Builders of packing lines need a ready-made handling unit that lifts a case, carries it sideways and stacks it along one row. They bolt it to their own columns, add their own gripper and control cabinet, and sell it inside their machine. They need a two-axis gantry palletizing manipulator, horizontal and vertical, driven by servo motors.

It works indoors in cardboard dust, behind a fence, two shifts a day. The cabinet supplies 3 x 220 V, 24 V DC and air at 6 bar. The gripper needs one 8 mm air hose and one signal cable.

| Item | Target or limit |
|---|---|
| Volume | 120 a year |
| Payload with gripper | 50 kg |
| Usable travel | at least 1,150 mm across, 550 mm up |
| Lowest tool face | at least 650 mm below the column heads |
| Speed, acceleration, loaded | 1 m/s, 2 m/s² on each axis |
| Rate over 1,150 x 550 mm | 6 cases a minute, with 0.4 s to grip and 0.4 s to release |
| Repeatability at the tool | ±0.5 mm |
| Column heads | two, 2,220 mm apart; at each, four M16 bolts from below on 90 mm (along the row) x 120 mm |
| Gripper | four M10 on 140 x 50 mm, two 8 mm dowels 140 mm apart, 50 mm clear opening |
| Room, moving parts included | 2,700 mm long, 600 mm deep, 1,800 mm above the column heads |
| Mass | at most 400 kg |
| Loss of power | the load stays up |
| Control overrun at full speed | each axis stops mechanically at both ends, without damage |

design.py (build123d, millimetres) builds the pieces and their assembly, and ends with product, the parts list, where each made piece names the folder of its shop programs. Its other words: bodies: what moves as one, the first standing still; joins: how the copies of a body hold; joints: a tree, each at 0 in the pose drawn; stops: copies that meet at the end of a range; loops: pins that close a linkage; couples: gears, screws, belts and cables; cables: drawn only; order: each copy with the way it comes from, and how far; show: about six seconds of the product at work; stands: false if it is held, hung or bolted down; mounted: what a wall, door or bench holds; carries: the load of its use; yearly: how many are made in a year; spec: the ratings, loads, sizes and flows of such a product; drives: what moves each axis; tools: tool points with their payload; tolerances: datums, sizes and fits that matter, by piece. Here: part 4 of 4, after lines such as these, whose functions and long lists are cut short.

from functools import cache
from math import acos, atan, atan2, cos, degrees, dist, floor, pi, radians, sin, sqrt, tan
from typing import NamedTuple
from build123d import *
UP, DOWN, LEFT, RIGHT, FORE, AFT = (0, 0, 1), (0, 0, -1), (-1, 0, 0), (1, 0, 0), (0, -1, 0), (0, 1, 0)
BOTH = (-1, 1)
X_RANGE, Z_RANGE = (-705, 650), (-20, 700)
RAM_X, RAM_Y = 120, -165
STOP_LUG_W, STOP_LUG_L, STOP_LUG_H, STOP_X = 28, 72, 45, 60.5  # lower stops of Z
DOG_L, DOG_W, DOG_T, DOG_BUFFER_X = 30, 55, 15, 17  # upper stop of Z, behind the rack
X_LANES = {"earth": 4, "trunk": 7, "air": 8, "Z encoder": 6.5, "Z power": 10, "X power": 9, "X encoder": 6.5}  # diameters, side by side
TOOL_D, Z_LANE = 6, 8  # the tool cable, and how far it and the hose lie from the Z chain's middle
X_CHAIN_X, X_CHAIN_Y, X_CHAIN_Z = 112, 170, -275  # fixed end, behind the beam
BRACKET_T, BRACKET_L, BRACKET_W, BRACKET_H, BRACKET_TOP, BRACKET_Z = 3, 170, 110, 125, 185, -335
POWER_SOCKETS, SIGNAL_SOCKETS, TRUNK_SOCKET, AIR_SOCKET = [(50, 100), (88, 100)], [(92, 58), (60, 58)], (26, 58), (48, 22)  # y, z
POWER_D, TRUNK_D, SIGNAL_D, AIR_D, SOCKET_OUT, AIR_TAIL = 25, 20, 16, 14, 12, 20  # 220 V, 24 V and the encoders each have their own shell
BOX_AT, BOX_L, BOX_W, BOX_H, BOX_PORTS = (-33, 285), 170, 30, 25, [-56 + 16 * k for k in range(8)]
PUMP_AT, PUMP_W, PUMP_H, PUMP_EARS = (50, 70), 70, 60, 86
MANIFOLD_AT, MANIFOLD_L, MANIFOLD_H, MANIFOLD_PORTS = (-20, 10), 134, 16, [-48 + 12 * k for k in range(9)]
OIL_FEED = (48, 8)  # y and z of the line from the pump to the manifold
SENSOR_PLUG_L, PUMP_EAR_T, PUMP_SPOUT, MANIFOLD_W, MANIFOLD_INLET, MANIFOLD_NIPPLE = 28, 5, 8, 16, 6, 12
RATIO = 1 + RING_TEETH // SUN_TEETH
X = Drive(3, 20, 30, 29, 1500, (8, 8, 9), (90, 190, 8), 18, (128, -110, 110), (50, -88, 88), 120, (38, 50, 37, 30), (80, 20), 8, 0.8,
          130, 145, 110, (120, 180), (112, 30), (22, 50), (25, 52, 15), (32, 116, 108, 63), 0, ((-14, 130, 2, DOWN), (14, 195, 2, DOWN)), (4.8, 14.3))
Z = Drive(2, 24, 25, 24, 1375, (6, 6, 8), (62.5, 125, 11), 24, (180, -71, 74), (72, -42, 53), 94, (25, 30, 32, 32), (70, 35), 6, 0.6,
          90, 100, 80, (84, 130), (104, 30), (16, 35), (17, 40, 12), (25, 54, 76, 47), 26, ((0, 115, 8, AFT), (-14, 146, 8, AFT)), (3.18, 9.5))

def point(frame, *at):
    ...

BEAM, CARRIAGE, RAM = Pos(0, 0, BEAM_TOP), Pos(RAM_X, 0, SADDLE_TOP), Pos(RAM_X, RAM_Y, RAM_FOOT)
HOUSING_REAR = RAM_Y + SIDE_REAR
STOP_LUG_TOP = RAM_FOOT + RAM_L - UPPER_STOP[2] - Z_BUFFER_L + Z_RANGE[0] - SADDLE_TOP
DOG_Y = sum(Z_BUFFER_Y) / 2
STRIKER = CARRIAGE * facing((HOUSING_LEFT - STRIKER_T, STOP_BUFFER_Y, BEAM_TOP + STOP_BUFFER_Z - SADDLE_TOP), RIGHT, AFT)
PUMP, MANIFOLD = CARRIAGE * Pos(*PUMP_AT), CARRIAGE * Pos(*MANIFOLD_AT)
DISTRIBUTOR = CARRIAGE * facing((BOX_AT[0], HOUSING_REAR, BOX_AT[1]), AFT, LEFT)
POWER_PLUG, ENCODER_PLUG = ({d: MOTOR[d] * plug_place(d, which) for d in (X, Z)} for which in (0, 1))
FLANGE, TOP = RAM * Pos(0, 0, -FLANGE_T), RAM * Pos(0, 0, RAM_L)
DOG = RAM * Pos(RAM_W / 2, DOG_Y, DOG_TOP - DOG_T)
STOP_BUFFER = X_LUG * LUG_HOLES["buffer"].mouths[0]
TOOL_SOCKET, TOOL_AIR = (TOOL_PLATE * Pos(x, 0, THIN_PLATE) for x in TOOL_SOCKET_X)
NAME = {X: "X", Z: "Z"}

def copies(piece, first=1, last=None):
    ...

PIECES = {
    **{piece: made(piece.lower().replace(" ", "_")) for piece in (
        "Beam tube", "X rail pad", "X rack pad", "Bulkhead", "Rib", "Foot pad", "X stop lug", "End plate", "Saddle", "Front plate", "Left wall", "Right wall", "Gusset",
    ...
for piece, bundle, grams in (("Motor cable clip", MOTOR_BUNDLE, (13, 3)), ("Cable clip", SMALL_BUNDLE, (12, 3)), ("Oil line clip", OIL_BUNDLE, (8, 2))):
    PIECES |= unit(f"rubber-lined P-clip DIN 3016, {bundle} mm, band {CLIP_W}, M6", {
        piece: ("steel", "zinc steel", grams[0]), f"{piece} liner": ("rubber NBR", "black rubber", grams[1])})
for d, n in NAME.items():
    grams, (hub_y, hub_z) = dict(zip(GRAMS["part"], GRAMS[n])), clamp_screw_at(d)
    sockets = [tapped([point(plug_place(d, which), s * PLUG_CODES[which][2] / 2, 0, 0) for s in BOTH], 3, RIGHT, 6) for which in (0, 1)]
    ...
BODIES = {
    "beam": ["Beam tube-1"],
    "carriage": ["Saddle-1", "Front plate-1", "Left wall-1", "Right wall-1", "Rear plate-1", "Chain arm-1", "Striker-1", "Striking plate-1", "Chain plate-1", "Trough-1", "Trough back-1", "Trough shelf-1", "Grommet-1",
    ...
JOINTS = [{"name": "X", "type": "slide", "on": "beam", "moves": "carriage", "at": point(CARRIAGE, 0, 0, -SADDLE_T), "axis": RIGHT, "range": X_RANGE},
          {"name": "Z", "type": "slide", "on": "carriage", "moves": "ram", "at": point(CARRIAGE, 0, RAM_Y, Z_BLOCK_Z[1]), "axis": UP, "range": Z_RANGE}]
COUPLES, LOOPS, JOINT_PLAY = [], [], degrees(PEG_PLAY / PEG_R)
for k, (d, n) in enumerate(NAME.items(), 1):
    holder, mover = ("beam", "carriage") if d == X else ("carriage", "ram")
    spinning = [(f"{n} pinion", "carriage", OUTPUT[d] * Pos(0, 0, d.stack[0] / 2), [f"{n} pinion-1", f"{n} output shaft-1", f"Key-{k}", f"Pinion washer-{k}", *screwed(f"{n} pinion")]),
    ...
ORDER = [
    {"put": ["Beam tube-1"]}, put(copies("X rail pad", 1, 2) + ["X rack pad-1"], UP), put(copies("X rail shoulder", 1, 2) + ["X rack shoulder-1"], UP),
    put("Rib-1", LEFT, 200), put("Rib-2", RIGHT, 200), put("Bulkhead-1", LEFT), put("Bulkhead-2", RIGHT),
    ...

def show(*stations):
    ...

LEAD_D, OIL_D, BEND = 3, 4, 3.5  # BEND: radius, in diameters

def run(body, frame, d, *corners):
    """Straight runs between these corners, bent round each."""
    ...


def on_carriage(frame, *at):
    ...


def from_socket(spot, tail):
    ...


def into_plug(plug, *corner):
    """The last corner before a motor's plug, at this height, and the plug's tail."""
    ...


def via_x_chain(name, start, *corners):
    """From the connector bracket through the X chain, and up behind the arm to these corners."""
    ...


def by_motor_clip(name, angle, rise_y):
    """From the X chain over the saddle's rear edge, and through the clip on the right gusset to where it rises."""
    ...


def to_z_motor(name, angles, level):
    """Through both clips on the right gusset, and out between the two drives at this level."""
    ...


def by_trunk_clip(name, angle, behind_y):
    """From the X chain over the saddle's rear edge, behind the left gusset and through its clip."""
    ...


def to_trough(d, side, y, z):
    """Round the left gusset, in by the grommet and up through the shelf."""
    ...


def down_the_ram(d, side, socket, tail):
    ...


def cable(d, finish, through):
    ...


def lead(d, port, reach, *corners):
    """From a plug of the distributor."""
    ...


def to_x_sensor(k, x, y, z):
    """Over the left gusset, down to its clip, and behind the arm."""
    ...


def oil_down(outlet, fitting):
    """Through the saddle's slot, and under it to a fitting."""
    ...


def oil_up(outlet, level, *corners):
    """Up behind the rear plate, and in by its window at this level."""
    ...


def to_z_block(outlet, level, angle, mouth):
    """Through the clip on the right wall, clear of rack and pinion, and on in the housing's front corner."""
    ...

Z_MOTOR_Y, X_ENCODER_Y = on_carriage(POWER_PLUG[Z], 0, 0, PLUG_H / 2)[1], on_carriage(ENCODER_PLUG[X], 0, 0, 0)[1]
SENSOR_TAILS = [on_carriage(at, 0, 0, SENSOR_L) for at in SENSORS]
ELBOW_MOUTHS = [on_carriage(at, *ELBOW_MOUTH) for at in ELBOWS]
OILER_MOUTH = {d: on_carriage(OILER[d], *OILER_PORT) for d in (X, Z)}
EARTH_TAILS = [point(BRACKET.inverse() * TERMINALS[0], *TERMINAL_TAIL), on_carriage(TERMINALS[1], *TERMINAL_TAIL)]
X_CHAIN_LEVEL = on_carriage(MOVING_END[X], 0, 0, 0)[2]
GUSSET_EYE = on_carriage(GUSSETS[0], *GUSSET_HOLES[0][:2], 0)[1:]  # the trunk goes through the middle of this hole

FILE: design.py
CABLES = [
    cable(X_LANES["X power"], "black rubber", via_x_chain(
        "X power", from_socket(POWER_SOCKETS[1], 2 * POWER_D), *by_motor_clip("X power", 45, 15), (126, 15, 190), *into_plug(POWER_PLUG[X], 215))),
    cable(X_LANES["X encoder"], "black rubber", via_x_chain(
        "X encoder", from_socket(SIGNAL_SOCKETS[0], 2 * SIGNAL_D), *by_motor_clip("X encoder", 135, 25), (120, X_ENCODER_Y, 258), (200, X_ENCODER_Y, 230), *into_plug(ENCODER_PLUG[X], 268))),
    cable(X_LANES["Z power"], "black rubber", via_x_chain(
        "Z power", from_socket(POWER_SOCKETS[0], 2 * POWER_D), *to_z_motor("Z power", (225, 180), 212), *into_plug(POWER_PLUG[Z], 212))),
    cable(X_LANES["Z encoder"], "black rubber", via_x_chain(
        "Z encoder", from_socket(SIGNAL_SOCKETS[1], 2 * SIGNAL_D), *to_z_motor("Z encoder", (315, 0), 198), *into_plug(ENCODER_PLUG[Z], 198))),
    cable(X_LANES["trunk"], "dark grey rubber", via_x_chain(
        "trunk", from_socket(TRUNK_SOCKET, 2 * TRUNK_D), *by_trunk_clip("trunk", 180, 125), (-80, *GUSSET_EYE), (BOX_AT[0], -25, 80),
        (BOX_AT[0], HOUSING_REAR + BOX_H / 2, 150), on_carriage(DISTRIBUTOR, 0, -BOX_L / 2, BOX_H / 2))),
    cable(X_LANES["earth"], "green rubber", via_x_chain(
        "earth", [EARTH_TAILS[0], (*EARTH_TAILS[0][:2], X_CHAIN_Z - BRACKET_Z)], (*EARTH_TAILS[1][:2], X_CHAIN_LEVEL), EARTH_TAILS[1])),
    cable(X_LANES["air"], "blue plastic", via_x_chain("air", from_socket(AIR_SOCKET, AIR_TAIL), *by_trunk_clip("air", 0, 133), (-86, -10, 170), *to_trough(X_LANES["air"], -1, -10, 190))
          + down_the_ram(X_LANES["air"], -1, TOOL_AIR, AIR_TAIL)),
    cable(TOOL_D, "dark grey rubber", lead(TOOL_D, 0, 45, *to_trough(TOOL_D, 1, 17.5, BOX_AT[1] + BOX_PORTS[0])) + down_the_ram(TOOL_D, 1, TOOL_SOCKET, 2 * SIGNAL_D)),
    *[cable(LEAD_D, "black rubber", lead(LEAD_D, port, 15, (x, -12, BOX_AT[1] + BOX_PORTS[port]), *([(x, y + 13, z)] if port < 7 else []), (x, y, z)))
      for port, (x, y, z) in zip((7, 2, 1), SENSOR_TAILS[3:])],
    *[cable(LEAD_D, "black rubber", to_x_sensor(k, *tail)) for k, tail in enumerate(sorted(SENSOR_TAILS[:3]))],
    cable(LEAD_D, "black rubber", lead(LEAD_D, 3, 15, (PUMP_AT[0] + 15, -12, BOX_AT[1] + BOX_PORTS[3]), (PUMP_AT[0] + 15, -12, 35), on_carriage(PUMP, 15, -PUMP_W / 2, 35))),
    cable(OIL_D, "white plastic", run("carriage", CARRIAGE, OIL_D, (PUMP_AT[0] - PUMP_W / 2 - PUMP_SPOUT, *OIL_FEED), (MANIFOLD_AT[0] + MANIFOLD_W / 2 + MANIFOLD_INLET, *OIL_FEED))),
    *[oil_down(k, fitting) for k, fitting in enumerate((ELBOW_MOUTHS[0], ELBOW_MOUTHS[2], OILER_MOUTH[X], ELBOW_MOUTHS[3], ELBOW_MOUTHS[1]))],
    *[to_z_block(5 + k, 150 + 8 * k, angle, mouth) for k, (angle, mouth) in enumerate(zip((90, 210, 330), ELBOW_MOUTHS[4:]))],
    oil_up(8, 180, (*OILER_MOUTH[Z][:2], 180), OILER_MOUTH[Z]),
]
EFFICIENCY = 0.95  # of reducer and rack together


def thrust(d, torque):
    """What this motor torque gives along the axis, to the 10 N below."""
    return 10 * floor(100 * torque * RATIO * EFFICIENCY / d.radius)


product = {
    "name": "Two-axis gantry palletizing manipulator",
    "yearly": 120,
    "pieces": PIECES,
    "bodies": BODIES,
    "joins": [*[[piece, "Beam tube-1", "weld"] for piece in ("X rack pad-1", "X stop lug-1", *copies("X rail pad", 1, 2), *copies("Bulkhead", 1, 2), *copies("Rib", 1, 2), *copies("Foot pad", 1, 2))],  # MAG
              *[[piece, "Ram tube-1", "weld"] for piece in ("Z rail pad-1", "Z rack pad-1", "Tool flange-1", "Stop dog-1")],
              *[[f"{seat} shoulder-{k}", f"{seat} pad-{k}", "weld"] for seat, k in (("X rail", 1), ("X rail", 2), ("X rack", 1), ("Z rail", 1), ("Z rack", 1))],  # stitched outside
              ["Chain plate-1", "Chain arm-1", "weld"], ["Striker-1", "Chain arm-1", "weld"],
              ["Trough shelf-1", "Trough-1", "weld"], ["Trough back-1", "Trough-1", "weld"], ["Trough back-1", "Trough shelf-1", "weld"],
              *[[f"{n} rotor-1", f"{n} sun-1", "clamp"] for n in "XZ"],
              # The dowels are m6 in H7 holes, a light drive fit set with retaining compound, drawn line to line
              ["Dowel 8x40-1", "X rack-1", "press"], ["Dowel 6x35-1", "Z rack-1", "press"],
              *[[pin, "Saddle-1", "press"] for pin in copies("Dowel 10x30", 1, 2)],
              *[[pin, plate, "press"] for pin, plate in zip(copies("Dowel 8x24", 1, 10), ["Left wall-1"] * 4 + ["Right wall-1"] * 2 + ["Rear plate-1"] * 4)]],
    # Before painting, saddle, housing plates and chain arm are screwed up square on the bench. Each dowel's hole is then drilled and
    # reamed H7 from outside, through the one plate into the other's edge, and the pieces stay together as a numbered set
    "tolerances": {"together": [*[[wall, plate] for wall in ("Left wall", "Right wall") for plate in ("Front plate", "Rear plate")],
                                ["Saddle", "Left wall"], ["Chain arm", "Saddle"]]},
    "joints": JOINTS,
    "couples": COUPLES,
    "loops": LOOPS,
    "stops": [{"joint": "X", "at": X_RANGE[0], "between": ["Striker-1", "X stop buffer-1"]}, {"joint": "X", "at": X_RANGE[1], "between": ["Striking plate-1", "X buffer-3"]},
              {"joint": "Z", "at": Z_RANGE[0], "between": ["Upper stop block-1", "Z buffer-5"]}, {"joint": "Z", "at": Z_RANGE[1], "between": ["Z buffer-3", "Saddle-1"]}],
    "drives": [{"joint": n, "by": [f"{n} stator-1", f"{n} rotor-1"], "rated": thrust(d, d.torque[0]), "peak": thrust(d, d.torque[1]),
                "speed": 1000, "brake": bool(d.brake)} for d, n in NAME.items()],
    "tools": [{"on": "Tool flange-1", "at": point(FLANGE, 0, 0, 0), "payload_kg": 50}],
    "carries": [{"on": ["Tool flange-1"], "newtons": 500}],
    # The cabinet, which is left out, holds the isolator, breakers, two servo drives, the 24 V supply and the safety relay.
    # Its cables plug into the connector bracket:
    #   X drive, 3 x 220 V, 8 A (24 A peak, for 3 s): power socket 2, X power cable 4G1.5 shielded, X motor
    #   Z drive, 3 x 220 V, 6 A (18 A peak, for 3 s): power socket 1, Z power cable 4G1.5 + 2 x 0.75 shielded, Z motor
    #   Brake output of the Z drive, 24 V 0.8 A through the safety relay: the pair in the Z power cable, Z brake
    #   Encoder ports of the drives, 5 V 0.2 A and data: signal sockets 1 and 2, X and Z encoder cables 3 x 2 x 0.25 shielded
    #   24 V 4 A supply and the controller's I/O: trunk socket, trunk 10 x 0.34 + 2 x 0.75, distributor. Its ports feed
    #     two limit sensors (normally closed) and one home sensor an axis (15 mA each, to inputs), the oil pump (0.5 A, from an output),
    #     and the tool cable 4 x 0.5 to signal socket 3 (1 A: one valve output and one input)
    #   Protective earth: the cabinet's conductor to the nut of the bracket's stud, 4 mm2 from there to the carriage's stud,
    #     and a core of each power cable to its motor
    #   Air, 6 bar: 8 mm hose from union 1 through both chains to union 2 on the ram's back
    # Racks, pinions and ram run open, so the robot works behind a fence.
    # The stop button, on the cabinet and the cell's gate, brakes both axes, drops the Z brake and cuts both drives by the safety relay.
    "cables": CABLES,
    "order": ORDER,  # the cables are laid in the opened links and clips
    "show": show((0, 650), (585, 650), (585, 65), (585, 650), (-585, 650), (-585, 65), (-585, 650), (0, 650), (0, 65)),
    "stands": False,
    "mounted": copies("Foot pad", 1, 2),
    "spec": {"grams": 300000,
             "mates": [["Foot pad-1", "M16"], ["Foot pad-2", "M16"], ["Tool flange-1", "M10"]],
             # Estimates of what the buffers pass on when a loaded axis runs into them at full speed: X brings 170 J, Z 89 J down and 49 J up
             "loads": [{"on": "X stop lug-1", "newtons": 14000, "way": LEFT, "at": point(STOP_BUFFER, 0, 0, 0)},
                       {"on": "Striker-1", "newtons": 14000, "way": RIGHT, "at": point(STRIKER, 0, 0, 0)},
                       {"on": "Stop dog-1", "newtons": 5500, "way": DOWN, "at": point(DOG, DOG_BUFFER_X, 0, DOG_T)},
                       *[{"on": lug, "newtons": 5500, "way": DOWN, "at": point(CARRIAGE, s * STOP_X, RAM_Y + DOG_Y, STOP_LUG_TOP)} for lug, s in zip(copies("Z stop lug", 1, 2), BOTH)]]},
}
